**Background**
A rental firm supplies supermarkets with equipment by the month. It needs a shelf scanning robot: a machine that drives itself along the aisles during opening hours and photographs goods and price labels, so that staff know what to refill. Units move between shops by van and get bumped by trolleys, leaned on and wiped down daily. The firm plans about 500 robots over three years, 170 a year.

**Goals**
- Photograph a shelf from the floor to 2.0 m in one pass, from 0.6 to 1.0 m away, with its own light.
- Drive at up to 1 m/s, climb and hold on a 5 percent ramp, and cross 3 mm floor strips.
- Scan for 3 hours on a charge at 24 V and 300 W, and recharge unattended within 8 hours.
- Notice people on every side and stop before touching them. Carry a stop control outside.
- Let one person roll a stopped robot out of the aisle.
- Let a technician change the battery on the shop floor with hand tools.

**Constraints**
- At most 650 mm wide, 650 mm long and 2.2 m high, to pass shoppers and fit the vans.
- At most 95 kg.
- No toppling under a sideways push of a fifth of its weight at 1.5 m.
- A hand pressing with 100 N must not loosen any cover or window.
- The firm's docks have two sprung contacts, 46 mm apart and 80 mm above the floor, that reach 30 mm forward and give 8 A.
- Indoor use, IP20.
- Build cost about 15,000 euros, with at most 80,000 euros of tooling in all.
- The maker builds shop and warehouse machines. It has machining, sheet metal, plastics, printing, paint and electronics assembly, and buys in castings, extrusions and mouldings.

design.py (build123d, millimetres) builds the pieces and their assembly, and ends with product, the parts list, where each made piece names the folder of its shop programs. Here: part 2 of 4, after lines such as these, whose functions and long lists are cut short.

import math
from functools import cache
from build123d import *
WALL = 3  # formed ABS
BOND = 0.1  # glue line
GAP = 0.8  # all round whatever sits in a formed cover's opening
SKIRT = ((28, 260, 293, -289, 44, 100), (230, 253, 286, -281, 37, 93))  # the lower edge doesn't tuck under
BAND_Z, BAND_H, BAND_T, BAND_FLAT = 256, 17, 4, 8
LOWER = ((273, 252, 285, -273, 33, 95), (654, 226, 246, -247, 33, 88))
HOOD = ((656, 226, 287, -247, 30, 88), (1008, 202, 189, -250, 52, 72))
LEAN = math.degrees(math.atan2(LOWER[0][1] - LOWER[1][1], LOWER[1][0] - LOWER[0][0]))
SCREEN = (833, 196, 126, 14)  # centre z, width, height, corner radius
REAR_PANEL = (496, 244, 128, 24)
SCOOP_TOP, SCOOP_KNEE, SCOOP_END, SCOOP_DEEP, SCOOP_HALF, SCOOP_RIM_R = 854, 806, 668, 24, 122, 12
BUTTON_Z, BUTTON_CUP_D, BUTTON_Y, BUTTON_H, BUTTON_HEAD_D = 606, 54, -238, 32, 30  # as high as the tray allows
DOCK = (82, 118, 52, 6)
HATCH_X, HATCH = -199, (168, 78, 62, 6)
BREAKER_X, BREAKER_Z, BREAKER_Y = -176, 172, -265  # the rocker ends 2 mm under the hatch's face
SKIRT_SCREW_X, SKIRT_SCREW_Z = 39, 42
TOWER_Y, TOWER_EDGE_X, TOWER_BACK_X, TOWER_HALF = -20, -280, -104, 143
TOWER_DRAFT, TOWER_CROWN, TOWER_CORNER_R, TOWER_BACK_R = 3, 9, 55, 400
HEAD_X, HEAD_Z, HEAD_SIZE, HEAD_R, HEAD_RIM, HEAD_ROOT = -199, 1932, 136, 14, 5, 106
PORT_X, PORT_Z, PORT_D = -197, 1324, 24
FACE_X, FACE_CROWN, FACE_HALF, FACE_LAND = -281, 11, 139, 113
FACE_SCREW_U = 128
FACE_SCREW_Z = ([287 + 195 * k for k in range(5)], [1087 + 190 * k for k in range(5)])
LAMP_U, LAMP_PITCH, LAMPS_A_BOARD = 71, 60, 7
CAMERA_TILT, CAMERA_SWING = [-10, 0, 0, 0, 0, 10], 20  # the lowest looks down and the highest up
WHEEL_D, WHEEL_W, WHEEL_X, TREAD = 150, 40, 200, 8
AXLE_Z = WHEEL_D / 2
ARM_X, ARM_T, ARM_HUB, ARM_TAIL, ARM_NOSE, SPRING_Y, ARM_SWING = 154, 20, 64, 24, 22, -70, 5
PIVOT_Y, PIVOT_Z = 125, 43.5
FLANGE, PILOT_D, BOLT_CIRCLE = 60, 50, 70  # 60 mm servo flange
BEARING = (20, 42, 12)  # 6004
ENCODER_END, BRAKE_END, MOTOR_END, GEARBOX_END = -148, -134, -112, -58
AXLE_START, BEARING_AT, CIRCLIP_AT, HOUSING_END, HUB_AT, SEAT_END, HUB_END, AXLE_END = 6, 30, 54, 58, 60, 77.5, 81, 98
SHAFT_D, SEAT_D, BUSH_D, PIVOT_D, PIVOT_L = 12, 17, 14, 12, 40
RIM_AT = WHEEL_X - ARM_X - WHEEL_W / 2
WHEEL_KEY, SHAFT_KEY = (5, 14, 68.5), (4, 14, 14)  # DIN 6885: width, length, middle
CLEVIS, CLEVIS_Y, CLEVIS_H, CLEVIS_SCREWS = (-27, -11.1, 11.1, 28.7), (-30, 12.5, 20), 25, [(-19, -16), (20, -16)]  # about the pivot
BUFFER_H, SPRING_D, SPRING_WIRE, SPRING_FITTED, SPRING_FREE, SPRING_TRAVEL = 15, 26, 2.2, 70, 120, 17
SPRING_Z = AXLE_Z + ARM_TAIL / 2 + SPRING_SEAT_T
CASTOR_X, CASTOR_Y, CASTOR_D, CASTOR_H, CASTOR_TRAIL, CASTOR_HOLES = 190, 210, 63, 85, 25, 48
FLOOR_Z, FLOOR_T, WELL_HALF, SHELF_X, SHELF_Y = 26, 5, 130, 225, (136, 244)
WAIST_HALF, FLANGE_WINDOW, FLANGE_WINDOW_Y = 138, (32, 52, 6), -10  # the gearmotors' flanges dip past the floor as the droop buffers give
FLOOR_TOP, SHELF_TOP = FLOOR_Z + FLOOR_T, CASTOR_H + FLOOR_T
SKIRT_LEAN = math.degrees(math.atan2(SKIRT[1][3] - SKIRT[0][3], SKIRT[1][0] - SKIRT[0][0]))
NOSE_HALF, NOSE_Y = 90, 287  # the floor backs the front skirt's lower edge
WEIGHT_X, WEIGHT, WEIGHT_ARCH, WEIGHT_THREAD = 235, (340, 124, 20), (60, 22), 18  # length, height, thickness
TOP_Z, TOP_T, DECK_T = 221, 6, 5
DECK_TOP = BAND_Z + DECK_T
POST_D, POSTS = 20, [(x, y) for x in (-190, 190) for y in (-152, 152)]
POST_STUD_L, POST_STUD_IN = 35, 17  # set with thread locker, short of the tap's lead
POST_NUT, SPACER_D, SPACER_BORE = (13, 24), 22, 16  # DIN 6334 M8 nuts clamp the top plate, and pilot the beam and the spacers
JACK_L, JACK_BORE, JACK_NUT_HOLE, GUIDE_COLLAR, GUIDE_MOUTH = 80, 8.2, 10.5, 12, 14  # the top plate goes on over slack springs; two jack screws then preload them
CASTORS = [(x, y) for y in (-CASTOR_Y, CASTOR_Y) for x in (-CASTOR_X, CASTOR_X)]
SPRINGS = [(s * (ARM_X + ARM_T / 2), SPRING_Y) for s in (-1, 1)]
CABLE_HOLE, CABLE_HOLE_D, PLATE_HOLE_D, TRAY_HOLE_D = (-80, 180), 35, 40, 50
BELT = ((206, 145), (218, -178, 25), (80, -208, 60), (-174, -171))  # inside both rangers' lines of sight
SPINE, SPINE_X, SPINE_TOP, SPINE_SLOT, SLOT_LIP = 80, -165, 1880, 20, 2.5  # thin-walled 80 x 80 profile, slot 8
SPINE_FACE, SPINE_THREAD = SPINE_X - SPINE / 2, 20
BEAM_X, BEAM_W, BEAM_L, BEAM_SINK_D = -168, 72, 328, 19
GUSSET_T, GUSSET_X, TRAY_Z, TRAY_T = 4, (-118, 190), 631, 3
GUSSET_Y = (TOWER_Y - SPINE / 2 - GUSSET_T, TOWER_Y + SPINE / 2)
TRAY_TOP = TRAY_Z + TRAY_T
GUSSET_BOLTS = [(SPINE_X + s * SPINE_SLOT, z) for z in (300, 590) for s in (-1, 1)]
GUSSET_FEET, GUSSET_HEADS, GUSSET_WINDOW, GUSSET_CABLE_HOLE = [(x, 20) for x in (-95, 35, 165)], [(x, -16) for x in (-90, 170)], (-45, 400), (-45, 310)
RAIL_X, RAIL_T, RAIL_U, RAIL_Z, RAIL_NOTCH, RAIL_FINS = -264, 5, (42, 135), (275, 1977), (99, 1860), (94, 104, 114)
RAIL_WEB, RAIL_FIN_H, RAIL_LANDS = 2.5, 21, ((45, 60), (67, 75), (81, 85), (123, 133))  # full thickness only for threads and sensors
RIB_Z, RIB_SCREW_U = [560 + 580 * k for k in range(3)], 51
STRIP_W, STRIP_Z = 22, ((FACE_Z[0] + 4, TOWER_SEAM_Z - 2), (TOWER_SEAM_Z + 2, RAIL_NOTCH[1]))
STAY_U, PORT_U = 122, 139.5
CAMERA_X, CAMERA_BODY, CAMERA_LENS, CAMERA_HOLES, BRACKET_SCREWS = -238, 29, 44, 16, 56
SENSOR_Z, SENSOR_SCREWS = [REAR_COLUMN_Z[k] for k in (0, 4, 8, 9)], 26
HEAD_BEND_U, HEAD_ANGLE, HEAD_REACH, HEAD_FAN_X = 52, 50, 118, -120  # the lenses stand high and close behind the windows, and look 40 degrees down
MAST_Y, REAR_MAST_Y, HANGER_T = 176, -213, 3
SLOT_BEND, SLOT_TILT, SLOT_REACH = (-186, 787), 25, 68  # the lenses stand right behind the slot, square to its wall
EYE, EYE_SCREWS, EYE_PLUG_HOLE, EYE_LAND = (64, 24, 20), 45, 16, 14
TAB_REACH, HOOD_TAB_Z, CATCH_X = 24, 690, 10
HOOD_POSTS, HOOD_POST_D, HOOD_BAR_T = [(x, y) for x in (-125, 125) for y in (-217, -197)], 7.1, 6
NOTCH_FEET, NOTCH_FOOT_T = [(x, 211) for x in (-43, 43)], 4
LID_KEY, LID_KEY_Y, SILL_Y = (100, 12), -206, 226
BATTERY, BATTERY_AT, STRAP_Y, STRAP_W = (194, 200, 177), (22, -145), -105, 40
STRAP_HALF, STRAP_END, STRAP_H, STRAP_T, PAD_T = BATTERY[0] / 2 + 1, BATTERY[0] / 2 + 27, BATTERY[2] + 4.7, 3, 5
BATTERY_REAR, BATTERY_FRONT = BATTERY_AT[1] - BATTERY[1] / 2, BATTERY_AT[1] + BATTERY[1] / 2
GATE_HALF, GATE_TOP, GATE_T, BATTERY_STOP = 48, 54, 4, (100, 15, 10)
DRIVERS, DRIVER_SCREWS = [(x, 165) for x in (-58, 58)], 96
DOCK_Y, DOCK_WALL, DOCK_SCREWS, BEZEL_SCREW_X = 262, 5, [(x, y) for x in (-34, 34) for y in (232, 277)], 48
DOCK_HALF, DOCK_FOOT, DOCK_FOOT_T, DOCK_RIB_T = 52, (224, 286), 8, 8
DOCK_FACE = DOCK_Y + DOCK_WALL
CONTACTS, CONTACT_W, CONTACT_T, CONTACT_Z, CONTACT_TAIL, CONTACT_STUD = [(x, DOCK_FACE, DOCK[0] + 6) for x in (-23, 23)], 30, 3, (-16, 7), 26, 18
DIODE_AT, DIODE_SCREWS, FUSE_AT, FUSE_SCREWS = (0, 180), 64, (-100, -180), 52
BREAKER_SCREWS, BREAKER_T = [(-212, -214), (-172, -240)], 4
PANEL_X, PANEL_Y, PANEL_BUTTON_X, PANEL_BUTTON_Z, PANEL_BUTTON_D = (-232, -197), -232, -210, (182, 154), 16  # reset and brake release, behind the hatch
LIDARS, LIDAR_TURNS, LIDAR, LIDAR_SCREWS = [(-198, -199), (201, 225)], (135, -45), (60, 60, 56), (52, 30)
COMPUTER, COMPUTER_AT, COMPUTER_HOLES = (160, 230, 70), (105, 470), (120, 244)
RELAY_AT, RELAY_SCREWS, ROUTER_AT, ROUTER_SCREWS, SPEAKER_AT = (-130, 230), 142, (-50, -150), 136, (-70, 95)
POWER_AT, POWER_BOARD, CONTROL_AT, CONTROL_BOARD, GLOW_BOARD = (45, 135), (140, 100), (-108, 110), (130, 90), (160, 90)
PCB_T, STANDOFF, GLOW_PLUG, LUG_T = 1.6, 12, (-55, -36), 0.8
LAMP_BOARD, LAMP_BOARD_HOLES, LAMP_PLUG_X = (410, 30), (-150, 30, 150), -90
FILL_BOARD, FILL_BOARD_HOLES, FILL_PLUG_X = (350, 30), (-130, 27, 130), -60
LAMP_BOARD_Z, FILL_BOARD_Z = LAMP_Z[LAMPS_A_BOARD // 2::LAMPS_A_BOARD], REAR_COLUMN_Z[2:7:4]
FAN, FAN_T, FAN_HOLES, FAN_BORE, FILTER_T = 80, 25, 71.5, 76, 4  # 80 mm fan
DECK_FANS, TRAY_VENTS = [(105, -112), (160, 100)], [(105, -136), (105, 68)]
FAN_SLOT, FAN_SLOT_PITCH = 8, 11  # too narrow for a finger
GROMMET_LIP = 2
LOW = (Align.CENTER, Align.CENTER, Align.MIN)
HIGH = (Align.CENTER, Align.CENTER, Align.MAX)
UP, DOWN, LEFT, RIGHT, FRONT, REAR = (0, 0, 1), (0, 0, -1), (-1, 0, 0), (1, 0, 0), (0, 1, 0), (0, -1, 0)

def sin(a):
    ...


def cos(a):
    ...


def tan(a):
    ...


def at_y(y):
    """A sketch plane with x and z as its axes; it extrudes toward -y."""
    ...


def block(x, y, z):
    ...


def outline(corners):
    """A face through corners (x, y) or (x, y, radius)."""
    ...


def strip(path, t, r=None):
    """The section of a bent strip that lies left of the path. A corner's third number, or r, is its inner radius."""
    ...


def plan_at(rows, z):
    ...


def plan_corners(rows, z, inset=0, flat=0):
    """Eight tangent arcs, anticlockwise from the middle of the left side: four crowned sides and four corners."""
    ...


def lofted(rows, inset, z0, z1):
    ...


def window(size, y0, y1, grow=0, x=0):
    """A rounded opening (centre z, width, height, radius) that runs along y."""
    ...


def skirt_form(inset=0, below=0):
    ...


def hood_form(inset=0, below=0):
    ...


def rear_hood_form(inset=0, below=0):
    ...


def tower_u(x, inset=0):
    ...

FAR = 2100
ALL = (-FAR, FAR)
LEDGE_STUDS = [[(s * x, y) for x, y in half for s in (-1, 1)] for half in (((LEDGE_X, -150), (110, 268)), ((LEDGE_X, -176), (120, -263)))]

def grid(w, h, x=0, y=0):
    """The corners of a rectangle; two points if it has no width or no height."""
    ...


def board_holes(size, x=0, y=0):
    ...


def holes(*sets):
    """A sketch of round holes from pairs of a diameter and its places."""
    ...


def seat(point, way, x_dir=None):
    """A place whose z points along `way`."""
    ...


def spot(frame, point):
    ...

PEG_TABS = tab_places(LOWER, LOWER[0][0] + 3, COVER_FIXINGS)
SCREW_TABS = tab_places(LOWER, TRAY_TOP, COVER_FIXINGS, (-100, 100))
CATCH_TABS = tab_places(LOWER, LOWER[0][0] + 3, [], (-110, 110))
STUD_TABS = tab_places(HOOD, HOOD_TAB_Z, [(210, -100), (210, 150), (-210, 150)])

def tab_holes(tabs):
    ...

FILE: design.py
def ball_stud(high):
    """Stands on a grommet in the tray, and its head snaps through."""
    with BuildPart() as stud:
        with BuildSketch(Plane.XZ):
            add(outline([(0, -9), (2.5, -9), (4.35, -4), (4, -TRAY_T + 0.9), (4, TRAY_T + 2), (6, TRAY_T + 2), (7.5, high), (0, high)]))
        revolve()
    return stud.part


def make_stud_tab():
    with BuildPart() as tab:
        with BuildSketch(Plane.XZ):
            add(outline([(0, 0), (-26 * tan(LEAN + 0.6), 26), (-5, 26), (-9, 9, 6), (-32, 9), (-32, 0)]))
        extrude(amount=12, both=True)
        with Locations((-TAB_REACH, 0, TRAY_Z - HOOD_TAB_Z)):
            add(ball_stud(HOOD_TAB_Z - TRAY_Z + 1))
    return tab.part


def make_hood_bar():
    """Bonded in the rear hood, and screwed on four posts of the tray, which hold it upright for the lid's key."""
    low, top, front = HOOD[0][0], HOOD[0][0] + HOOD_BAR_T, HOOD_POSTS[-1][1] + 8
    with BuildPart() as bar:
        with BuildSketch(Plane.YZ):
            add(outline([(-260, low), (front, low), (front, top), (-233, top, 5), (-234, low + 28), (-260, low + 28)]))
        extrude(amount=HOOD_POSTS[-1][0] + 9, both=True)
        add(block((-110, 110), (-228, 0), ALL), mode=Mode.SUBTRACT)
        add(rear_hood_form(WALL + BOND, 5), mode=Mode.INTERSECT)
        with Locations(*[(x, y, top) for x, y in HOOD_POSTS]):
            Hole(2.25, HOOD_BAR_T)
    return bar.part


def make_lid_ledge():
    """Bonded in the rear hood: it carries the lid's edge, and the lid's key lines the two up."""
    with BuildPart() as ledge:
        add(block((-110, 110), (-260, LID_KEY_Y + 18), (SCOOP_TOP + 26, FAR)))
        with BuildSketch():
            with Locations((0, LID_KEY_Y)):
                SlotOverall(LID_KEY[0] + 4, LID_KEY[1] + 2)
        extrude(amount=FAR, mode=Mode.SUBTRACT)
        add(hood_form(WALL + BOND, 5), mode=Mode.INTERSECT)
        add(hood_form(WALL + 5, 5), mode=Mode.SUBTRACT)
    return ledge.part


def make_lid_key():
    with BuildPart() as tongue:
        with BuildSketch(Plane.XY.offset(SCOOP_TOP + 48)):
            with Locations((0, LID_KEY_Y)):
                SlotOverall(*LID_KEY)
        extrude(amount=40)
        chamfer(tongue.edges().group_by(Axis.Z)[0], 3)
        add(hood_form(WALL + BOND, 5), mode=Mode.INTERSECT)
    return tongue.part


def strip_holes(k):
    return [z - STRIP_Z[k][0] for z in sum(FACE_SCREW_Z, []) if STRIP_Z[k][0] < z < STRIP_Z[k][1]]


def edge_strip(k):
    """Bonded along a tower cover's edge; the face's screws clamp it to the lamp rail."""
    with BuildPart() as bar:
        Box(RAIL_X - FACE_X - WALL, STRIP_W, STRIP_Z[k][1] - STRIP_Z[k][0], align=LOW)
        with BuildSketch(Plane.YZ):
            add(holes((4.5, [(0, z) for z in strip_holes(k)])))
        extrude(amount=10, both=True, mode=Mode.SUBTRACT)
    return bar.part


def make_lower_edge_strip():
    return edge_strip(0)


def make_upper_edge_strip():
    return edge_strip(1)


def make_port_cup():
    """Its flange is bonded behind the tower shell."""
    with BuildPart() as cup:
        Cylinder(PORT_D / 2 - GAP, PORT_U - STAY_U, align=LOW)
        chamfer(cup.edges().sort_by(Axis.Z)[0], 0.5)
        with Locations(Location((0, 0, tower_u(PORT_X, WALL + BOND) - STAY_U), (0, TOWER_DRAFT, 0))):
            Cylinder(PORT_D / 2 + 8, WALL, align=HIGH)
        with Locations((0, 0, PORT_U - STAY_U)):
            CounterBoreHole(2.25, 9, PORT_U - STAY_U - 4)
    return cup.part


# ---------------------------------------------------------------- chassis

CASTOR_SCREWS = [p for x, y in CASTORS for p in grid(CASTOR_HOLES, CASTOR_HOLES, x, y)]
CLEVIS_HOLES = [(s * (ARM_X + ARM_T / 2 + x), PIVOT_Y + y) for s in (-1, 1) for x, y in CLEVIS_SCREWS]
STRAP_SCREWS = grid(BATTERY[0] + 32, 0, BATTERY_AT[0], STRAP_Y)
STOP_AT = (BATTERY_AT[0], BATTERY_FRONT + BATTERY_STOP[1] / 2)
STOP_HOLES, GATE_SCREWS = grid(70, 0), grid(50, 0, 0, BATTERY_REAR - 20)
STOP_SCREWS = [(STOP_AT[0] + x, STOP_AT[1]) for x, _ in STOP_HOLES]
DRIVER_HOLES = [p for x, y in DRIVERS for p in grid(0, DRIVER_SCREWS, x, y)] + grid(0, DIODE_SCREWS, *DIODE_AT) + grid(0, FUSE_SCREWS, *FUSE_AT)
WEIGHT_SCREWS = [(WEIGHT_X, y) for _, y in POSTS[2:]]
SKIRT_OUT = (0, -cos(SKIRT_LEAN), sin(SKIRT_LEAN))


def rear_lip_y(z):
    return plan_at(SKIRT, z)[2] + WALL + 0.6


def make_chassis():
    """One steel plate: a floor for battery and drivers, and four raised shelves for the castors."""
    inner = WELL_HALF - 2 * FLOOR_T
    half = [(GATE_HALF, -277, 6), (GATE_HALF, -SHELF_Y[1], 6), (inner, -SHELF_Y[1]), (inner, -SHELF_Y[0]), (inner - 6, -SHELF_Y[0], 2.5), (inner - 6, 6 - SHELF_Y[0], 2.5),
            (177, 6 - SHELF_Y[0], 6), (177, -52, 6), (WAIST_HALF, -52, 6), (WAIST_HALF, 78, 6), (195, 78, 6), (195, SHELF_Y[0] - 6, 6),
            (inner - 6, SHELF_Y[0] - 6, 2.5), (inner - 6, SHELF_Y[0], 2.5), (inner, SHELF_Y[0]), (inner, SHELF_Y[1]), (NOSE_HALF, SHELF_Y[1], 6), (NOSE_HALF, NOSE_Y, 6)]
    reach = WEIGHT_X + WEIGHT[2] / 2
    with BuildPart() as chassis:
        with BuildSketch(at_y(SHELF_Y[1]), at_y(-SHELF_Y[0])):
            add(strip([(-SHELF_X, CASTOR_H), (-WELL_HALF, CASTOR_H), (-WELL_HALF, FLOOR_Z), (WELL_HALF, FLOOR_Z), (WELL_HALF, CASTOR_H), (SHELF_X, CASTOR_H)], FLOOR_T))
        extrude(amount=SHELF_Y[1] - SHELF_Y[0])
        fillet(chassis.edges().filter_by(Axis.Z).filter_by(lambda e: abs(e.center().X) > SHELF_X - 1), 8)
        with BuildSketch(Plane.XY.offset(FLOOR_Z)):
            add(outline(half + [(-c[0], *c[1:]) for c in half[::-1]]))
            with Locations(*[(s * (ARM_X + GEARBOX_END), FLANGE_WINDOW_Y) for s in (-1, 1)]):
                RectangleRounded(*FLANGE_WINDOW, mode=Mode.SUBTRACT)
        with BuildSketch(Plane.XY.offset(CASTOR_H)):  # seats for the counterweight
            add(outline([(CASTOR_X, SHELF_Y[0]), (reach, SHELF_Y[0], 4), (reach, WEIGHT[0] / 2, 4), (CASTOR_X, WEIGHT[0] / 2)]))
            mirror(about=Plane.XZ)
        extrude(amount=FLOOR_T)
        with BuildSketch():
            add(holes((6, SPRINGS), (5, STRAP_SCREWS + STOP_SCREWS + GATE_SCREWS + DOCK_SCREWS), (9, POSTS + WEIGHT_SCREWS), (6.6, CASTOR_SCREWS + CLEVIS_HOLES), (4, DRIVER_HOLES)))
        extrude(amount=SHELF_TOP, mode=Mode.SUBTRACT)
    return chassis.part


def make_counterweight():
    """Balances the tower. It stands outside the right wheel, arched over its hub."""
    (length, high, t), (arch, rise) = WEIGHT, WEIGHT_ARCH
    with BuildPart() as weight:
        with BuildSketch():
            RectangleRounded(length, high, 4, align=(Align.CENTER, Align.MIN))
            RectangleRounded(arch, 2 * rise, 18, mode=Mode.SUBTRACT)
        extrude(amount=t / 2, both=True)
        with Locations(*[seat((y, 0, 0), FRONT) for _, y in WEIGHT_SCREWS]):
            add(turned(tapped(8, 1.25, 0, 1, WEIGHT_THREAD) + [(0, 0)]), mode=Mode.SUBTRACT)
    return weight.part


def make_battery_gate():
    """Set against the battery in its slots, it also seats the rear skirt. With both off, the battery slides out rearward."""
    with BuildPart() as gate:
        with BuildSketch(Plane.YZ):
            add(strip([(rear_lip_y(GATE_TOP), GATE_TOP), (rear_lip_y(FLOOR_TOP), FLOOR_TOP), (BATTERY_REAR, FLOOR_TOP), (BATTERY_REAR, GATE_TOP)], GATE_T))
        extrude(amount=GATE_HALF, both=True)
        with BuildSketch(Plane.XY.offset(FLOOR_TOP)):
            with Locations(*GATE_SCREWS):
                SlotOverall(8, 5.5, rotation=90)
        extrude(amount=GATE_T, mode=Mode.SUBTRACT)
        with Locations(*[seat((s * SKIRT_SCREW_X, rear_lip_y(SKIRT_SCREW_Z), SKIRT_SCREW_Z), SKIRT_OUT) for s in (-1, 1)]):
            Cylinder(2, 12, mode=Mode.SUBTRACT)
    return gate.part


def make_battery_stop():
    with BuildPart() as bar:
        Box(*BATTERY_STOP, align=LOW)
        with Locations(*STOP_HOLES):
            Hole(2.75)
    return bar.part


def turned(profile):
    """A turned piece about z, from its half section (radius, z)."""
    with BuildPart() as piece:
        with BuildSketch(Plane.XZ):
            add(outline(profile))
        revolve()
    return piece.part


def tapped(d, pitch, z, way, deep):
    """The half section of a blind tapped hole, from its point to its mouth."""
    r, floor = round(d - pitch + 0.01, 1) / 2, z + way * (deep + 4)
    return [(0, floor + way * 0.6 * r), (r, floor), (r, z + way * deep), (d / 2, z + way * deep), (d / 2, z)]


def bar_profile(d, length, edge=0.5):
    return [(d / 2 - edge, 0), (d / 2, edge), (d / 2, length - edge), (d / 2 - edge, length)]


POST_L, SPACER_L, POST_THREAD = TOP_Z - SHELF_TOP, BAND_Z - TOP_Z - TOP_T, 22
GUIDE_Z, GUIDE_L = SPRING_Z + SPRING_FITTED + GUIDE_COLLAR, SPRING_FITTED + GUIDE_COLLAR - BUFFER_H - SPRING_TRAVEL
GUIDE_DEEP = GUIDE_Z - (TOP_Z + TOP_T - JACK_L) - 0.35  # the jack screw's tip bears in the drill's cone
GUIDE_PROFILE = [(13.5, 0), (14, 0.5), (14, GUIDE_COLLAR), (9.5, GUIDE_COLLAR), (9.5, GUIDE_COLLAR + 10), (7, GUIDE_L - 1), (6, GUIDE_L)]


def make_post():
    return turned(tapped(8, 1.25, 0, 1, POST_THREAD) + bar_profile(POST_D, POST_L) + tapped(8, 1.25, POST_L, -1, POST_THREAD)[::-1])


def make_deck_spacer():
    return turned([(SPACER_BORE / 2, 0), *bar_profile(SPACER_D, SPACER_L), (SPACER_BORE / 2, SPACER_L)])


def make_spring_guide():
    r = JACK_BORE / 2
    return turned([(0, GUIDE_DEEP + 0.6 * r), (r, GUIDE_DEEP), (r, 0.6 * (GUIDE_MOUTH / 2 - r)), (GUIDE_MOUTH / 2, 0), *GUIDE_PROFILE, (0, GUIDE_L)])


def make_suspension_spring():
    return ring(SPRING_D - 2 * SPRING_WIRE, SPRING_D, SPRING_FITTED)


def make_top_plate():
    with BuildPart() as plate:
        with BuildSketch():
            add(outline(plan_corners(SKIRT, SKIRT[1][0], 6.5)))
            Rectangle(492, 700, mode=Mode.INTERSECT)
            add(holes((9, POSTS), (JACK_NUT_HOLE, SPRINGS), (6, sum(LEDGE_STUDS, [])), (4.5, BREAKER_SCREWS), (PLATE_HOLE_D, [CABLE_HOLE])), mode=Mode.SUBTRACT)
            with Locations((0, -15)):
                RectangleRounded(270, 310, 30, mode=Mode.SUBTRACT)
        extrude(amount=TOP_T)
    return plate.part


def make_belt():
    with BuildPart() as belt:
        with BuildSketch():
            add(strip(BELT, WALL))
        extrude(amount=SPACER_L - 0.3)
    return belt.part


def make_battery_strap():
    half, high = STRAP_HALF, STRAP_H
    with BuildPart() as strap:
        with BuildSketch(Plane.XZ):
            add(strip([(-STRAP_END, 0), (-half, 0), (-half, high), (half, high), (half, 0), (STRAP_END, 0)], STRAP_T))
        extrude(amount=STRAP_W / 2, both=True)
        with Locations(*[(x - BATTERY_AT[0], 0) for x, _ in STRAP_SCREWS]):
            Hole(2.75)
    return strap.part


PANEL_BUTTONS = [seat((PANEL_BUTTON_X, PANEL_Y, z), REAR, RIGHT) for z in PANEL_BUTTON_Z]
BEZEL_SCREWS = [seat((s * BEZEL_SCREW_X, DOCK_FACE, DOCK[0]), FRONT) for s in (-1, 1)]


def make_breaker_bracket():
    """Its two flanges follow the skirt's corner: one carries the breaker, the other the two buttons."""
    front, low, right = BREAKER_SCREWS[0][1] + 10, HATCH[0] - HATCH[2] / 2, BREAKER_X + 16
    with BuildPart() as bracket:
        add(block((PANEL_X[0], right), (PANEL_Y + 3 * BREAKER_T, front), (TOP_Z - BREAKER_T, TOP_Z)))
        for (x0, x1), y in ((PANEL_X, PANEL_Y), ((BREAKER_X - 16, right), BREAKER_Y)):
            with BuildSketch(Plane.YZ.offset(x0)):
                add(strip([(front, TOP_Z), (y, TOP_Z), (y, low)], BREAKER_T))
            extrude(amount=x1 - x0)
        add(window((BREAKER_Z, 18.2, 36.2, 1), BREAKER_Y - 1, BREAKER_Y + 5, x=BREAKER_X), mode=Mode.SUBTRACT)
        with Locations(*PANEL_BUTTONS):
            Cylinder(PANEL_BUTTON_D / 2 + 0.1, 10, mode=Mode.SUBTRACT)
        with Locations(*[(x, y, TOP_Z) for x, y in BREAKER_SCREWS]):
            Cylinder(2, 10, mode=Mode.SUBTRACT)
    return bracket.part


def make_dock_housing():
    """Three ribs take a push on the contacts or the bezel down to a long foot, which is screwed to the floor on both sides of the wall."""
    foot, top = FLOOR_TOP + DOCK_FOOT_T, DOCK[0] + DOCK[2] / 2 - 2
    with BuildPart() as dock:
        add(window(DOCK, DOCK_Y, DOCK_FACE, -GAP))
        with BuildSketch(Plane.YZ):
            add(outline([(DOCK_FOOT[0], FLOOR_TOP), (DOCK_FOOT[1], FLOOR_TOP), (DOCK_FOOT[1], foot), (DOCK_FACE, foot, 4), (DOCK_FACE, DOCK[0]), (DOCK_Y, DOCK[0]), (DOCK_Y, foot, 6), (DOCK_FOOT[0], foot)]))
        extrude(amount=DOCK_HALF, both=True)
        with BuildSketch(*[Plane.YZ.offset(s * BEZEL_SCREW_X) for s in (-1, 0, 1)]):
            add(outline([(DOCK_FOOT[0], foot), (DOCK_Y, foot), (DOCK_Y, top), (DOCK_Y - 6, top)]))
        extrude(amount=DOCK_RIB_T / 2, both=True)
        with Locations(*[(x, DOCK_Y, z + CONTACT_Z[0]) for x, _, z in CONTACTS]):  # ways for the contacts' tails and studs
            Box(CONTACT_W + 0.6, 3 * DOCK_WALL, 2 * CONTACT_T + 0.6, mode=Mode.SUBTRACT)
            Box(5, 3 * DOCK_WALL, 10, align=LOW, mode=Mode.SUBTRACT)
        with Locations(*[seat(at, FRONT) for at in CONTACTS]):
            Hole(1.7, DOCK_WALL)
        with Locations(*[(x, y, FLOOR_TOP) for x, y in DOCK_SCREWS]):
            Hole(2.75, DOCK_FOOT_T)
        with Locations(*BEZEL_SCREWS):  # bosses for M4 inserts
            Cylinder(5.5, DOCK_WALL + 6, align=HIGH)
            Hole(2.5, DOCK_WALL + 4)
    return dock.part


def make_dock_bezel():
    """Bonded in the front skirt's opening; two screws through its ears draw the skirt home."""
    with BuildPart() as flange:
        add(window(DOCK, DOCK_FACE, 320, 8))
        add(skirt_form(WALL + BOND, 5), mode=Mode.INTERSECT)
        add(lofted(SKIRT, 2 * WALL, SKIRT[0][0], SKIRT[1][0]), mode=Mode.SUBTRACT)
    with BuildPart() as bezel:
        add([window(DOCK, DOCK_FACE, 289, -GAP), flange.part])
        add(window(DOCK, DOCK_FACE + WALL, 300, -WALL), mode=Mode.SUBTRACT)
        add(window((DOCK[0], 2 * CONTACTS[1][0] + CONTACT_W + 6, DOCK[2] - 4 * WALL, 3), DOCK_Y, 300), mode=Mode.SUBTRACT)
        with Locations(*BEZEL_SCREWS):
            Hole(2.25, WALL)
    return bezel.part


def make_charge_contact():
    """Its tail runs through the housing's wall, and the cable's lug is clamped on the copper itself."""
    with BuildPart() as contact:
        with BuildSketch(Plane.YZ):
            add(strip([(0, CONTACT_Z[1]), (0, CONTACT_Z[0]), (-CONTACT_TAIL, CONTACT_Z[0])], CONTACT_T))
        extrude(amount=CONTACT_W / 2, both=True)
        with Locations(seat((0, CONTACT_T, 0), FRONT)):
            CounterSinkHole(1.7, 3.4, counter_sink_angle=90)
        with Locations((0, -CONTACT_STUD)):
            Hole(2)
    return contact.part


# ---------------------------------------------------------------- wheel drives

FLANGE_HOLES = [(BOLT_CIRCLE / 2 * cos(a), BOLT_CIRCLE / 2 * sin(a)) for a in (45, 135, 225, 315)]
ARM_END = -SPRING_Y + 14
ARM_EYE = (PIVOT_Y, PIVOT_Z - AXLE_Z)
ARM_BACK = [(-ARM_HUB / 2, ARM_HUB / 2, 6), (-ARM_HUB / 2 - 12, ARM_TAIL / 2, 10), (-ARM_END, ARM_TAIL / 2, 2)]
ARM_OUTLINE = [(ARM_HUB / 2, ARM_HUB / 2, 20), *ARM_BACK, *[(x, -y, r) for x, y, r in ARM_BACK[::-1]], (PIVOT_Y / 2, -ARM_HUB / 2, 100),
               *[(ARM_EYE[0] + a * ARM_NOSE / 2, ARM_EYE[1] + b * ARM_NOSE / 2, r) for a, b, r in ((-0.5, -1, 30), (1, -1, 10), (1, 1, 14))]]
HOUSING_OUT = [(PILOT_D / 2 - 0.52, ARM_T - 6), (PILOT_D / 2 - 0.02, ARM_T - 5.5), (PILOT_D / 2 - 0.02, ARM_T), (41, ARM_T), (41, ARM_T + 5.5), (40.5, ARM_T + 6),
               (27, ARM_T + 6), (27, HOUSING_END - 0.5), (26.5, HOUSING_END)]
BEARING_SEAT_R = (BEARING[1] - 0.02) / 2  # 42 N7
HOUSING_IN = [(21.5, HOUSING_END), (BEARING_SEAT_R, HOUSING_END - 0.5), (BEARING_SEAT_R, BEARING_AT), (18.5, BEARING_AT), (18.5, ARM_T - 6)]
GROOVE_D, GROOVE_W = 44.5, 1.85  # DIN 472, 42
AXLE_PROFILE = [(12, AXLE_START), (12.5, AXLE_START + 0.5), (12.5, BEARING_AT), (10.005, BEARING_AT), (10.005, HUB_AT - 1), (9.5, HUB_AT - 0.5), (SEAT_D / 2 - 0.015, HUB_AT - 0.5),
                (SEAT_D / 2 - 0.015, SEAT_END - 0.5), (8, SEAT_END), (6, SEAT_END), (6, AXLE_END - 1.2), (4.8, AXLE_END)]
RELIEF_D, RELIEF_W, AXLE_BORE = 9.4, 3, 22
RIM_R = WHEEL_D / 2 - TREAD
HUB_OUT = [(RIM_R - 0.5, RIM_AT), (RIM_R, RIM_AT + 0.5), (RIM_R, RIM_AT + WHEEL_W - 0.5), (RIM_R - 0.5, RIM_AT + WHEEL_W), (17, RIM_AT + WHEEL_W), (17, HUB_END - 0.5), (16.5, HUB_END)]
HUB_IN = [(SEAT_D / 2, HUB_END), (SEAT_D / 2, HUB_AT + 0.5), (SEAT_D / 2 + 0.5, HUB_AT), (RIM_R - 8, HUB_AT), (RIM_R - 4, HUB_AT - 4), (RIM_R - 4, RIM_AT)]


def make_drive_arm():
    with BuildPart() as arm:
        with BuildSketch():
            add(outline(ARM_OUTLINE))
            add(holes((PILOT_D, [(0, 0)]), (BUSH_D, [ARM_EYE]), (5.5, FLANGE_HOLES)), mode=Mode.SUBTRACT)
        extrude(amount=ARM_T)
        chamfer(arm.edges().filter_by(GeomType.CIRCLE).filter_by(lambda e: round(2 * e.radius, 2) in (PILOT_D, BUSH_D)), 0.4)
        with Locations(seat((SPRING_Y, 0, ARM_T / 2), (0, 1, 0))):
            Hole(3)
    return arm.part


def make_pivot_clevis():
    """It lies flat with its fork to the rear; turned over, it serves on the left."""
    with BuildPart() as clevis:
        add(block((CLEVIS[0], CLEVIS[3]), CLEVIS_Y[::2], (-CLEVIS_H / 2, CLEVIS_H / 2)))
        add(block(CLEVIS[1:3], (-FAR, CLEVIS_Y[1]), ALL), mode=Mode.SUBTRACT)
        with Locations(seat((0, 0, 0), RIGHT)):
            Cylinder(PIVOT_D / 2, PIVOT_L, align=LOW, mode=Mode.SUBTRACT)
            Hole(5)
        with Locations(*CLEVIS_SCREWS):
            Hole(3)
    return clevis.part


def make_bearing_housing():
    with BuildPart() as housing:
        add(turned(HOUSING_OUT + HOUSING_IN))
        with Locations((0, 0, CIRCLIP_AT)):
            Cylinder(GROOVE_D / 2, GROOVE_W, align=LOW, mode=Mode.SUBTRACT)
        with Locations(*FLANGE_HOLES):
            Hole(2.75)
    return housing.part


def key(size, shaft_d):
    w, length, middle = size
    with BuildPart() as feather:
        with BuildSketch(Plane.YZ.offset(shaft_d / 2 - w / 2 - 0.5)):
            with Locations((0, middle)):
                SlotOverall(length, w, rotation=90)
        extrude(amount=w)
    return feather.part


def make_axle():
    floor = AXLE_START + AXLE_BORE
    with BuildPart() as axle:
        add(turned([(0, floor + 4.45), (5.75, floor + 1), (5.75, floor), (SHAFT_D / 2, floor), (SHAFT_D / 2, AXLE_START + 0.5), (SHAFT_D / 2 + 0.5, AXLE_START), *AXLE_PROFILE, (0, AXLE_END)]))
        with Locations((0, 0, SEAT_END)):
            add(ring(RELIEF_D, 14, RELIEF_W), mode=Mode.SUBTRACT)
        add(key(WHEEL_KEY, SEAT_D), mode=Mode.SUBTRACT)
        add(block((0, SHAFT_D / 2 + 1.8), (-SHAFT_KEY[0] / 2, SHAFT_KEY[0] / 2), (0, AXLE_START + 16)), mode=Mode.SUBTRACT)
    return axle.part


def make_wheel_spacer():
    return ring(20.1, 26, HUB_AT - CIRCLIP_AT)


def make_wheel_hub():
    with BuildPart() as hub:
        add(turned(HUB_OUT + HUB_IN))
        add(block((0, SEAT_D / 2 + 2.3), (-WHEEL_KEY[0] / 2, WHEEL_KEY[0] / 2), ALL), mode=Mode.SUBTRACT)
    return hub.part


def make_tyre():
    r, w = WHEEL_D / 2, WHEEL_W / 2
    return turned([(RIM_R + 0.03, -w), (r - 0.6, -w, 3), (r, 0), (r - 0.6, w, 3), (RIM_R + 0.03, w)])


# ---------------------------------------------------------------- body frame

RANGERS = [Location((x, y, DECK_TOP), (0, 0, a)) for (x, y), a in zip(LIDARS, LIDAR_TURNS)]
LIDAR_HOLES = [spot(ranger, p)[:2] for ranger in RANGERS for p in grid(*LIDAR_SCREWS)]
UNIT_HOLES = grid(RELAY_SCREWS, 0, *RELAY_AT) + grid(ROUTER_SCREWS, 0, *ROUTER_AT)
DECK_STANDOFFS = board_holes(POWER_BOARD, *POWER_AT) + board_holes(CONTROL_BOARD, *CONTROL_AT)
FOOT_BOLTS = [(x, y + at) for at in GUSSET_Y for x, y in GUSSET_FEET]
TRAY_BOLTS = [(x, y + at) for at in GUSSET_Y for x, y in GUSSET_HEADS]
MAST_FEET, SLOT_FEET, HANGER_FEET = grid(120, 0, 0, MAST_Y - 15), grid(40, 0, 0, SLOT_BEND[0] + 15), grid(110, 0, 0, REAR_MAST_Y + 16)
HANGER_TOES = grid(128, 0, 0, REAR_MAST_Y - 20)
TRAY_NUTS = tab_holes(SCREW_TABS) + MAST_FEET + SLOT_FEET + NOTCH_FEET
TRAY_CABLE_HOLE = (-10, 110)
SPINE_CORES = grid(2 * SPINE_SLOT, 2 * SPINE_SLOT)
CORE_BOLTS = [(SPINE_X + x, TOWER_Y + y) for x, y in SPINE_CORES]
BEAM_PILOTS = POSTS[:2] + SPRINGS[:1]  # over two post nuts and a jack screw's head
EYE_HOLES = [(3.4, grid(EYE_SCREWS, 0)), (EYE_PLUG_HOLE, [(0, 0)])]

def make_deck():
    with BuildPart() as deck:
        with BuildSketch():
            add(outline(plan_corners(LOWER, LOWER[0][0], BAND_T + BOND, BAND_FLAT)))
            add(holes((9, POSTS + CORE_BOLTS), (8.7, FOOT_BOLTS), (46, LIDARS), (4.5, LIDAR_HOLES), (4, UNIT_HOLES + HANGER_TOES + tab_holes(CATCH_TABS)),
                      (4.2, DECK_STANDOFFS), (6.5, tab_holes(PEG_TABS)), (CABLE_HOLE_D, [CABLE_HOLE]),
                      (6, [p for x, y in DECK_FANS for p in grid(FAN_HOLES, FAN_HOLES, x, y)]), (FAN_BORE, DECK_FANS)), mode=Mode.SUBTRACT)
        extrude(amount=DECK_T)
    return deck.part


def make_tower_beam():
    """Lies under the deck from post to post; four screws draw the spine's foot down on it."""
    with BuildPart() as beam:
        with Locations((BEAM_X, 0)):
            Box(BEAM_W, BEAM_L, SPACER_L, align=LOW)
        with Locations(*[seat((x, y, 0), DOWN) for x, y in BEAM_PILOTS]):
            CounterSinkHole(SPACER_BORE / 2, SPACER_BORE / 2 + 1, counter_sink_angle=90)
        with Locations(*[seat((x, y, 0), DOWN) for x, y in CORE_BOLTS]):
            CounterSinkHole(4.5, BEAM_SINK_D / 2, counter_sink_angle=90)
    return beam.part


def make_gusset():
    """A Z-section wall that braces the spine on the deck, and carries a computer and the tray."""
    with BuildPart() as gusset:
        with BuildSketch(Plane.YZ.offset(GUSSET_X[0])):
            add(strip([(-28, TRAY_Z - GUSSET_T), (0, TRAY_Z - GUSSET_T), (0, DECK_TOP), (32, DECK_TOP)], GUSSET_T, 5))
        extrude(amount=GUSSET_X[1] - GUSSET_X[0])
        with BuildSketch(at_y(GUSSET_T)):
            add(outline([(SPINE_FACE, DECK_TOP + 16, 6), (0, DECK_TOP + 16), (0, TRAY_Z - 16), (SPINE_FACE, TRAY_Z - 16, 6)]))
        extrude(amount=GUSSET_T)
        with BuildSketch(at_y(GUSSET_T)):
            add(holes((9, GUSSET_BOLTS), (6.4, grid(*COMPUTER_HOLES, *COMPUTER_AT)), (80, [GUSSET_WINDOW]), (CABLE_HOLE_D, [GUSSET_CABLE_HOLE]), (120, [COMPUTER_AT])))
        extrude(amount=GUSSET_T, mode=Mode.SUBTRACT)
        with BuildSketch():
            add(holes((6.6, GUSSET_FEET), (6.4, GUSSET_HEADS)))
        extrude(amount=TRAY_Z, mode=Mode.SUBTRACT)
    return gusset.part


def make_tray():
    with BuildPart() as tray:
        with BuildSketch():
            add(outline(plan_corners(LOWER, TRAY_TOP, 14)))
            with Locations((GUSSET_X[0] - 4, TOWER_Y)):
                RectangleRounded(200, 2 * TOWER_HALF + 14, 10, align=(Align.MAX, Align.CENTER), mode=Mode.SUBTRACT)
            add(holes((5.5, TRAY_BOLTS), (5.4, TRAY_NUTS), (4.5, HANGER_FEET), (12, tab_holes(STUD_TABS)), (HOOD_POST_D, HOOD_POSTS),
                      (FAN_BORE, TRAY_VENTS), (TRAY_HOLE_D, [TRAY_CABLE_HOLE])), mode=Mode.SUBTRACT)
        extrude(amount=TRAY_T)
    return tray.part


def upright(path, t, width, feet, *faces):
    """A bracket bent along a path in y and z, with holes in its foot and in the faces given as (place, diameter, points)."""
    with BuildPart() as bracket:
        with BuildSketch(Plane.YZ):
            add(strip(path, t))
        extrude(amount=width / 2, both=True)
        for place, d, points in ((Location((0, 0, TRAY_Z + 1)), *feet), *faces):
            with BuildSketch(Plane(place)):
                add(holes((d, points)))
            extrude(amount=5, both=True, mode=Mode.SUBTRACT)
    return bracket.part


GLOW_SEATS = [seat((0, MAST_Y - 2, SCREEN[0]), (0, 1, 0), (-1, 0, 0)), seat((0, REAR_MAST_Y + HANGER_T, REAR_PANEL[0]), (0, -1, 0), (1, 0, 0))]
SLOT_EYE = seat((0, SLOT_BEND[0] - SLOT_REACH * sin(SLOT_TILT), SLOT_BEND[1] + SLOT_REACH * cos(SLOT_TILT)), (0, -cos(SLOT_TILT), -sin(SLOT_TILT)), (1, 0, 0))
HEAD_EYES = [seat((HEAD_X, TOWER_Y + s * (HEAD_BEND_U + HEAD_REACH * cos(HEAD_ANGLE)), SPINE_TOP + HEAD_REACH * sin(HEAD_ANGLE)), (0, s * sin(HEAD_ANGLE), -cos(HEAD_ANGLE)), (-s, 0, 0)) for s in (1, -1)]
BUTTON_SEAT = seat((0, BUTTON_Y + 2, BUTTON_Z), (0, -1, 0), (1, 0, 0))


def make_screen_mast():
    return upright([(MAST_Y - 26, TRAY_TOP), (MAST_Y, TRAY_TOP), (MAST_Y, SCREEN[0] + 50)], 2, 170, (4.5, MAST_FEET),
                   (GLOW_SEATS[0], 4.2, board_holes(GLOW_BOARD)), (GLOW_SEATS[0], 90, [(0, -120)]))


def make_slot_bracket():
    (y, z), reach = SLOT_BEND, SLOT_REACH + EYE_LAND
    return upright([(y - reach * sin(SLOT_TILT), z + reach * cos(SLOT_TILT)), (y, z), (y, TRAY_TOP), (y + 26, TRAY_TOP)], 2, 60, (4.5, SLOT_FEET), *[(SLOT_EYE, *h) for h in EYE_HOLES])


def make_rear_hanger():
    """Screwed to both tray and deck, it takes a blow on the stop button."""
    y, toe = BUTTON_SEAT.position.Y, DECK_TOP + HANGER_T
    path = [(REAR_MAST_Y + 27, TRAY_Z), (y, TRAY_Z), (y, BUTTON_Z - 20), (REAR_MAST_Y, BUTTON_Z - 20 + y - REAR_MAST_Y), (REAR_MAST_Y, toe), (REAR_MAST_Y - 27, toe)]
    return upright(path, HANGER_T, 170, (5.4, HANGER_FEET), (GLOW_SEATS[1], 4.2, board_holes(GLOW_BOARD)), (BUTTON_SEAT, 19.2, [(0, 0)]), (Location((0, 0, DECK_TOP)), 4.5, HANGER_TOES))


# ---------------------------------------------------------------- tower frame

def quarters(points):
    return [[(x * round(cos(a)) - y * round(sin(a)), x * round(sin(a)) + y * round(cos(a))) for x, y in points] for a in (0, 90, 180, 270)]


T_SLOT = [(0, 4.1), (SLOT_LIP, 4.1), (SLOT_LIP, 10), (8.6, 10), (13.6, 5)]  # depth, half width
SPINE_OUTLINE = sum(quarters([(SPINE / 2, 1.5 - SPINE / 2), *[(SPINE / 2 - deep, at + s * w) for at in (-SPINE_SLOT, SPINE_SLOT) for s in (-1, 1) for deep, w in T_SLOT[::-s]], (SPINE / 2, SPINE / 2 - 1.5)]), [])
SPINE_VOIDS = [sum(quarters([(17, -13.6), (25, -13.6), (30.6, -8), (38, -8), (38, 8), (30.6, 8), (25, 13.6), (17, 13.6)]), []), *quarters([(32, 32), (38, 32), (38, 37.5), (37.5, 38), (32, 38)])]


def make_spine():
    with BuildPart() as spine:
        with BuildSketch():
            add(outline(SPINE_OUTLINE))
            add([*map(outline, SPINE_VOIDS), holes((6.8, SPINE_CORES))], mode=Mode.SUBTRACT)
        extrude(amount=SPINE_TOP - DECK_TOP)
        with Locations(*[(x, y, SPINE_TOP - DECK_TOP) for x, y in SPINE_CORES[:2]], *SPINE_CORES):
            Hole(4, SPINE_THREAD)
    return spine.part


def rail_section(side):
    fins = [((RAIL_WEB, u + 1.2), (RAIL_FIN_H, u + 0.9), (RAIL_FIN_H, u - 0.9), (RAIL_WEB, u - 1.2)) for u in RAIL_FINS]
    lands = [((RAIL_WEB, b), (RAIL_T, b), (RAIL_T, a), (RAIL_WEB, a)) for a, b in RAIL_LANDS]
    back = [p for rib in sorted(fins + lands, reverse=True) for p in rib]
    return [(x, side * u) for x, u in [(0, RAIL_U[0]), (0, RAIL_U[1]), (RAIL_WEB, RAIL_U[1]), *back, (RAIL_WEB, RAIL_U[0])]][::-side]


def rail_holes(side):
    """(diameter, places in y and z); 3, 4 and 5 are tapped."""
    boards = [z + at for z in LAMP_BOARD_Z for at in LAMP_BOARD_HOLES] if side > 0 else [z + at for z in FILL_BOARD_Z for at in FILL_BOARD_HOLES]
    sensors = [(15, [(-LAMP_U, z) for z in SENSOR_Z]), (3.4, [p for z in SENSOR_Z for p in grid(0, SENSOR_SCREWS, -LAMP_U, z)])] if side < 0 else []
    return [(3, [(side * LAMP_U, z) for z in boards]), (4, [(side * FACE_SCREW_U, z) for z in sum(FACE_SCREW_Z, [])]), (5, [(side * RIB_SCREW_U, z) for z in RIB_Z]), *sensors]


def lamp_rail(side):
    """Heat sink for a column of lamps, and the seat of the tower's covers."""
    with BuildPart() as rail:
        with BuildSketch(Plane.XY.offset(RAIL_Z[0])):
            add(outline(rail_section(side)))
        extrude(amount=RAIL_Z[1] - RAIL_Z[0])
        with BuildSketch(Plane.YZ):
            add(holes(*rail_holes(side)))
            with Locations((side * (RAIL_NOTCH[0] + 50), RAIL_NOTCH[1] + 100)):
                RectangleRounded(100, 200, 6)
        extrude(amount=30, mode=Mode.SUBTRACT)
    return rail.part


def make_front_lamp_rail():
    return lamp_rail(1)


def make_rear_lamp_rail():
    return lamp_rail(-1)


def make_tower_rib():
    x = RAIL_X + RAIL_T - SPINE_FACE + 2.5
    with BuildPart() as rib:
        with BuildSketch():
            add(strip([(x, -60), (x, -38), (0, -38), (0, 38), (x, 38), (x, 60)], 2.5))
        extrude(amount=20, both=True)
        with BuildSketch(Plane.YZ):
            add(holes((6.6, grid(2 * SPINE_SLOT, 0)), (5.5, grid(2 * RIB_SCREW_U, 0))))
        extrude(amount=-60, mode=Mode.SUBTRACT)
    return rib.part


def make_shell_stay():
    with BuildPart() as stay:
        with BuildSketch():
            add(strip([(18, STAY_U), (-2, STAY_U), (-2, -STAY_U), (18, -STAY_U)], 2))
        extrude(amount=15, both=True)
        with Locations(*[seat((0, s * SPINE_SLOT, 0), (1, 0, 0)) for s in (-1, 1)]):
            Hole(3.3)
        with Locations(seat((PORT_X - SPINE_FACE, 0, 0), (0, 1, 0))):
            Hole(2.7)
    return stay.part


def make_camera_bracket():
    """The camera turns on its front screw, and the rear screw clamps it in an arched slot."""
    x, y = CAMERA_X - SPINE_FACE, CAMERA_BODY / 2 + 2
    with BuildPart() as bracket:
        with BuildSketch():
            add(strip([(0, -SPINE_SLOT - 10), (0, y), (x - 8, y)], 2))
        extrude(amount=BRACKET_SCREWS / 2 + 10, both=True)
        with BuildSketch(Plane.YZ):
            add(holes((6.6, grid(0, BRACKET_SCREWS, -SPINE_SLOT))))
        extrude(amount=-2, mode=Mode.SUBTRACT)
        with BuildSketch(at_y(y)):
            add(holes((3.4, [(x, 0)])))
            SlotArc(Edge.make_three_point_arc(*[(x + CAMERA_HOLES * cos(a), CAMERA_HOLES * sin(a)) for a in (-CAMERA_SWING, 0, CAMERA_SWING)]), 3.4)
        extrude(amount=2, mode=Mode.SUBTRACT)
    return bracket.part


HEAD_FAN = seat((HEAD_FAN_X, TOWER_Y, HEAD_Z), (-1, 0, 0), (0, 0, -1))
HEAD_BOLTS = CORE_BOLTS[:2]


def fan_slots():
    """The way for a fan's air through the sheet that carries it."""
    with BuildSketch() as slots:
        for y in range(-3 * FAN_SLOT_PITCH, 4 * FAN_SLOT_PITCH, FAN_SLOT_PITCH):
            with Locations((0, y)):
                SlotOverall(round((FAN_BORE ** 2 - 4 * y ** 2) ** 0.5), FAN_SLOT)
    return slots.sketch


def make_head_bracket():
    u, z = HEAD_BEND_U + (HEAD_REACH + EYE_LAND) * cos(HEAD_ANGLE), SPINE_TOP + (HEAD_REACH + EYE_LAND) * sin(HEAD_ANGLE)
    with BuildPart() as bracket:
        with BuildSketch(Plane.YZ.offset(HEAD_X)):
            add(strip([(TOWER_Y - u, z), (TOWER_Y - HEAD_BEND_U, SPINE_TOP), (TOWER_Y + HEAD_BEND_U, SPINE_TOP), (TOWER_Y + u, z)], 2))
        extrude(amount=32, both=True)
        with BuildSketch(at_y(TOWER_Y)):
            add(strip([(HEAD_X, SPINE_TOP), (HEAD_FAN_X + 2, SPINE_TOP), (HEAD_FAN_X + 2, HEAD_Z + 43)], 2))
        extrude(amount=43, both=True)
        for place, sets in ((Location((0, 0, SPINE_TOP)), [(9, HEAD_BOLTS)]), (HEAD_FAN, [(6, grid(FAN_HOLES, FAN_HOLES))]), *[(eye, EYE_HOLES) for eye in HEAD_EYES]):
            with BuildSketch(Plane(place)):
                add(holes(*sets))
            extrude(amount=3, both=True, mode=Mode.SUBTRACT)
        with BuildSketch(Plane(HEAD_FAN)):
            add(fan_slots())
        extrude(amount=3, both=True, mode=Mode.SUBTRACT)
    return bracket.part


# ---------------------------------------------------------------- circuit boards

def bare_board(size, screws):
    with BuildPart() as board:
        with BuildSketch():
            Rectangle(*size)
            add(holes((3.2, screws)), mode=Mode.SUBTRACT)
        extrude(amount=PCB_T)
    return board.part


def make_power_board():
    return bare_board(POWER_BOARD, board_holes(POWER_BOARD))


def make_control_board():
    return bare_board(CONTROL_BOARD, board_holes(CONTROL_BOARD))


def make_status_board():
    return bare_board(GLOW_BOARD, board_holes(GLOW_BOARD))


def make_lamp_board():
    return bare_board(LAMP_BOARD, [(x, 0) for x in LAMP_BOARD_HOLES])


def make_fill_board():
    return bare_board(FILL_BOARD, [(x, 0) for x in FILL_BOARD_HOLES])


# ---------------------------------------------------------------- standard parts

def ring(bore, d, high):
    return turned([(bore / 2, 0), (d / 2, 0), (d / 2, high), (bore / 2, high)])


@cache
def screw(name):
    """ISO 4762, ISO 7380, ISO 10642 or a tapping screw, by its name."""
    kind, size = name.split()
    d, length = map(float, size.lstrip("M").split("x"))
    cap = {3: 5.5, 4: 7, 5: 8.5, 6: 10, 8: 13}.get(d, 0) / 2
    dome = 5.25 if d == 6 else 0.95 * d
    head = {"ISO4762": [(d / 2, 0), (cap, 0), (cap, 0.9 * d), (cap - 0.1 * d, d)], "ISO10642": [(d / 2, -0.62 * d), (1.12 * d, 0)],
            "ISO7380": [(d / 2, 0), (dome, 0), (dome, 0.55 * d, 0.45 * d), (0.4 * d, 0.55 * d)], "TAPPING": [(d / 2, 0), (dome, 0), (dome, 0.8 * d, 0.35 * d), (0.4 * d, 0.8 * d)]}[kind]
    with BuildPart() as bolt:
        add(turned([(0, -length), (0.39 * d, -length), (d / 2, 0.11 * d - length), *head, (0, head[-1][1])]))
        with BuildSketch(Plane.XY.offset(head[-1][1])):
            RegularPolygon(d * (0.44 if kind == "ISO4762" else 0.36), 6)
        extrude(amount=-0.35 * d, mode=Mode.SUBTRACT)
    return bolt.part


def nut(d, flats, high, collar=0):
    with BuildPart() as hexagon:
        with BuildSketch():
            RegularPolygon(flats / 2, 6, major_radius=False)
        extrude(amount=high)
        if collar:
            Cylinder(0.46 * flats, high + collar, align=LOW)
        Hole(d / 2)
    return hexagon.part


def clinch_nut(d):
    shank, body, high = {4: (5.4, 7.9, 2), 5: (6.4, 8.7, 2), 6: (8.7, 11, 4), 8: (JACK_NUT_HOLE, 12.7, 5.5)}[d]
    return turned([(d / 2, -0.9), (shank / 2, -0.9), (shank / 2, 0), (body / 2, 0), (body / 2, high), (d / 2, high)])


def slot_nut(d):
    with BuildPart() as slider:
        with BuildSketch(Plane.YZ.offset(-8)):
            add(outline([(0, -6.4), (4.35, -6.4), (6.75, -4), (6.75, 0), (3.9, 0), (3.9, 1.2), (0, 1.2)]))
            mirror(about=Plane.YZ)
        extrude(amount=22)
        Hole(d / 2)
    return slider.part


def grommet(hole, bore, panel):
    """The panel lies under z = 0."""
    with BuildPart() as rubber:
        with Locations((0, 0, GROMMET_LIP / 2), (0, 0, -panel - GROMMET_LIP / 2)):
            Cylinder(hole / 2 + GROMMET_LIP, GROMMET_LIP)
        fillet(rubber.edges(), 0.4 * GROMMET_LIP)
        with Locations((0, 0, -panel / 2)):
            Cylinder(hole / 2, panel)
        Hole(bore / 2)
        fillet(rubber.edges(Select.LAST).filter_by(GeomType.CIRCLE), 0.2 * GROMMET_LIP)
    return rubber.part


def make_shoulder_screw():
    with BuildPart() as pin:
        add(turned([(0, -16), (4.2, -16), (5, -15.2), (5, -3), (4, -3), (4, 0), (5.98, 0), (5.98, PIVOT_L), (9, PIVOT_L), (9, PIVOT_L + 8), (0, PIVOT_L + 8)]))
        with BuildSketch(Plane.XY.offset(PIVOT_L + 8)):
            RegularPolygon(3, 6, major_radius=False)
        extrude(amount=-5, mode=Mode.SUBTRACT)
    return pin.part


def make_circlip():
    with BuildPart() as clip:
        add(ring(37, GROOVE_D - 0.05, 1.75))
        add(block((0, 30), (-4, 4), ALL), mode=Mode.SUBTRACT)
    return clip.part


def make_spring_washer():
    with BuildPart() as washer:
        add(ring(4.1, 7.6, 0.9))
        add(block((0, 4), (-0.15, 0.15), ALL), mode=Mode.SUBTRACT)
    return washer.part


def make_ledge_screw():
    """DIN 923, M6 x 4: its shoulder seats on the top plate and leaves the skirt's ledge 1 mm to slide in."""
    with BuildPart() as stud:
        add(turned([(0, -9), (2.4, -9), (3, -8.4), (3, 0), (4, 0), (4, 4.1), (6.5, 4.1), (6.5, 7.2, 0.8), (0, 7.2)]))
        add(block((-0.8, 0.8), ALL, (5.7, 8)), mode=Mode.SUBTRACT)
    return stud.part


def make_jack_screw():
    with BuildPart() as bolt:
        Cylinder(4, JACK_L, align=HIGH)
        chamfer(bolt.edges().sort_by(Axis.Z)[0], 0.6)
        with BuildSketch():
            RegularPolygon(6.5, 6, major_radius=False)
        extrude(amount=5.3)
    return bolt.part


def make_post_stud():
    with BuildPart() as stud:
        Cylinder(4, POST_STUD_L, align=HIGH)
        chamfer(stud.edges().sort_by(Axis.Z)[0], 0.6)
        with BuildSketch():
            RegularPolygon(2, 6, major_radius=False)
        extrude(amount=-5, mode=Mode.SUBTRACT)
    return stud.part


def make_tie_mount():
    with BuildPart() as mount:
        Box(19, 19, 1.5, align=LOW)
        Box(10, 6, 5, align=LOW)
        add(block((-3, 3), ALL, (1.5, 3.5)), mode=Mode.SUBTRACT)
    return mount.part


# ---------------------------------------------------------------- bought units

def make_castor_plate():
    with BuildPart() as plate:
        with BuildSketch():
            RectangleRounded(60, 60, 5)
            add(holes((6.4, grid(CASTOR_HOLES, CASTOR_HOLES))), mode=Mode.SUBTRACT)
        extrude(amount=-3)
        add(turned([(0, -14), (6, -14), (6, -12.2), (4, -12.2), (4, -5.9), (18, -5.9), (15, -3), (0, -3)]))  # upper race and king pin
    return plate.part


CASTOR_AXLE = seat((0, -CASTOR_TRAIL, CASTOR_D / 2 - CASTOR_H), (1, 0, 0))


def make_castor_fork():
    _, y, z = CASTOR_AXLE.position
    with BuildPart() as fork:
        with BuildSketch(Plane.XZ):
            add(strip([(15, -70), (15, -10), (-15, -10), (-15, -70)], 2, 3))
        extrude(amount=50, both=True)
        with BuildSketch(Plane.YZ):
            add(outline([(20, -9), (-20, -9), (y - 10, z - 8, 6), (y + 6, z - 8, 6), (20, -18)]))
        extrude(amount=20, both=True, mode=Mode.INTERSECT)
        with Locations((0, 0, -10)):
            Cone(20, 18.5, 4, align=LOW)
            Cylinder(4.1, 20, mode=Mode.SUBTRACT)
        with Locations(CASTOR_AXLE):
            Cylinder(3, 36.6)
            with Locations((0, 0, 15), (0, 0, -18)):
                add(nut(5, 10, 3))
    return fork.part


def make_castor_wheel():
    side = [(3.1, 12.8), (8, 12.8), (8, 6), (22, 6), (23, 11), (CASTOR_D / 2, 11, 4)]
    return turned([(c[0], -c[1], *c[2:]) for c in side] + side[::-1])


def square_flange(z, t, hole):
    with BuildPart() as flange:
        with BuildSketch(Plane.XY.offset(z)):
            RectangleRounded(FLANGE, FLANGE, 7)
            add(holes((hole, FLANGE_HOLES)), mode=Mode.SUBTRACT)
        extrude(amount=t)
    return flange.part


CLAMP_SCREW = seat((7.5, 4, -44), FRONT)


def make_gearbox_case():
    with BuildPart() as case:
        add([square_flange(-12, 12, 5), square_flange(GEARBOX_END, 10, 4)])
        Cylinder(29, -GEARBOX_END, align=HIGH)
        Cylinder(PILOT_D / 2 - 0.02, 3, align=LOW)
        add(turned([(0, GEARBOX_END), (PILOT_D / 2, GEARBOX_END), (PILOT_D / 2, GEARBOX_END + 3), (21.1, GEARBOX_END + 3), (21.1, -5.9), (6.05, -5.9), (6.05, 3), (0, 3)]), mode=Mode.SUBTRACT)
        with Locations(CLAMP_SCREW):  # way for the key
            Cylinder(3, 30, align=LOW, mode=Mode.SUBTRACT)
    return case.part


def make_gearbox_output():
    with BuildPart() as carrier:
        add(turned([(0, -30), (21, -30), (21, -6), (5.99, -6), (5.99, 24.5), (5.5, 25), (0, 25)]))
        add(key(SHAFT_KEY, SHAFT_D))
    return carrier.part


def make_gearbox_sun():
    """The input pinion with its slit collar for the motor shaft."""
    with BuildPart() as sun:
        add(turned([(0, -36), (4, -36), (4, -50), (12, -50), (12, -38), (6, -38), (6, -30.1), (0, -30.1)]))
        add(block((0, 12), (-0.5, 0.5), (-50, -36)), mode=Mode.SUBTRACT)
        with Locations(CLAMP_SCREW * Location((0, 0, 10))):
            CounterBoreHole(1.7, 3, 10, 14)
            Hole(1.5)
    return sun.part


def make_motor_stator():
    with BuildPart() as stator:
        add(square_flange(GEARBOX_END - 8, 8, 4.5))
        add(turned([(0, MOTOR_END), (28.5, MOTOR_END), (28.5, GEARBOX_END), (24.98, GEARBOX_END), (24.98, GEARBOX_END + 2.5), (0, GEARBOX_END + 2.5)]))
        add(block((20, 36), (-8, 8), (MOTOR_END + 14, MOTOR_END + 38)))  # phase socket
        Hole(4.05)
        with Locations((0, 0, MOTOR_END + 6)):
            Cylinder(15.5, 40, align=LOW, mode=Mode.SUBTRACT)
    return stator.part


def make_motor_rotor():
    return turned([(0, ENCODER_END + 3), (4, ENCODER_END + 3), (4, MOTOR_END + 6.1), (15, MOTOR_END + 6.1), (15, MOTOR_END + 45.9), (4, MOTOR_END + 45.9), (4, -37), (0, -37)])


def tail_unit(r, z0, z1):
    """The brake or the encoder on the motor's tail, with its socket."""
    with BuildPart() as unit:
        add(turned([(4.1, z0), (r - 1, z0), (r, z0 + 1), (r, z1), (4.1, z1)]))
        add(block((15, 34), (-9, 9), (z0 + 2, z1 - 2)))
    return unit.part


def cased(size, ears=(0, 0), fins=0, hole=4.5):
    """A boxed unit on a 3 mm base plate with screw ears."""
    w, d, h = size
    with BuildPart() as unit:
        with BuildSketch():
            RectangleRounded(max(w, ears[0] + 14), max(d, ears[1] + 14), 4)
            add(holes((hole, grid(*ears))), mode=Mode.SUBTRACT)
        extrude(amount=3)
        with BuildSketch():
            RectangleRounded(w, d, 4)
        extrude(amount=h)
        if fins:
            with BuildSketch(Plane.XY.offset(h)):
                with GridLocations((w - 16) / fins, 0, fins, 1):
                    Rectangle((w - 16) / fins - 4, d)
            extrude(amount=-8, mode=Mode.SUBTRACT)
    return unit.part


DRIVER, RELAY, ROUTER, DIODE, FUSE_HOLDER = (76, 80, 28), (130, 50, 70), (120, 70, 28), (32, 50, 24), (22, 40, 30)
BULLET_L, PANEL_BUTTON_L = 13, 26

# The sockets of each unit in its own frame: plug, middle of the mouth, way out, way along the row of pins
PLUG_SIZE = {"USB-A": (12.5, 5), "USB-C": (9, 3.2), "RJ45": (12, 11), "XT90": (21.2, 10.2), "XT30": (10.4, 5.4), "Mini-Fit 2x2": (9.6, 9.6), **{f"Micro-Fit 2x{k}": (3 * k + 1, 7) for k in (1, 2, 4, 5)},
             "JST GH 8": (11.4, 4.2), "JST XH 4": (12.5, 5.8), "pluggable 5.08 2": (10.4, 9), **{f"pluggable 3.81 {pins}": (3.81 * pins + 0.8, 7) for pins in (2, 4, 5, 10, 14, 16)}}
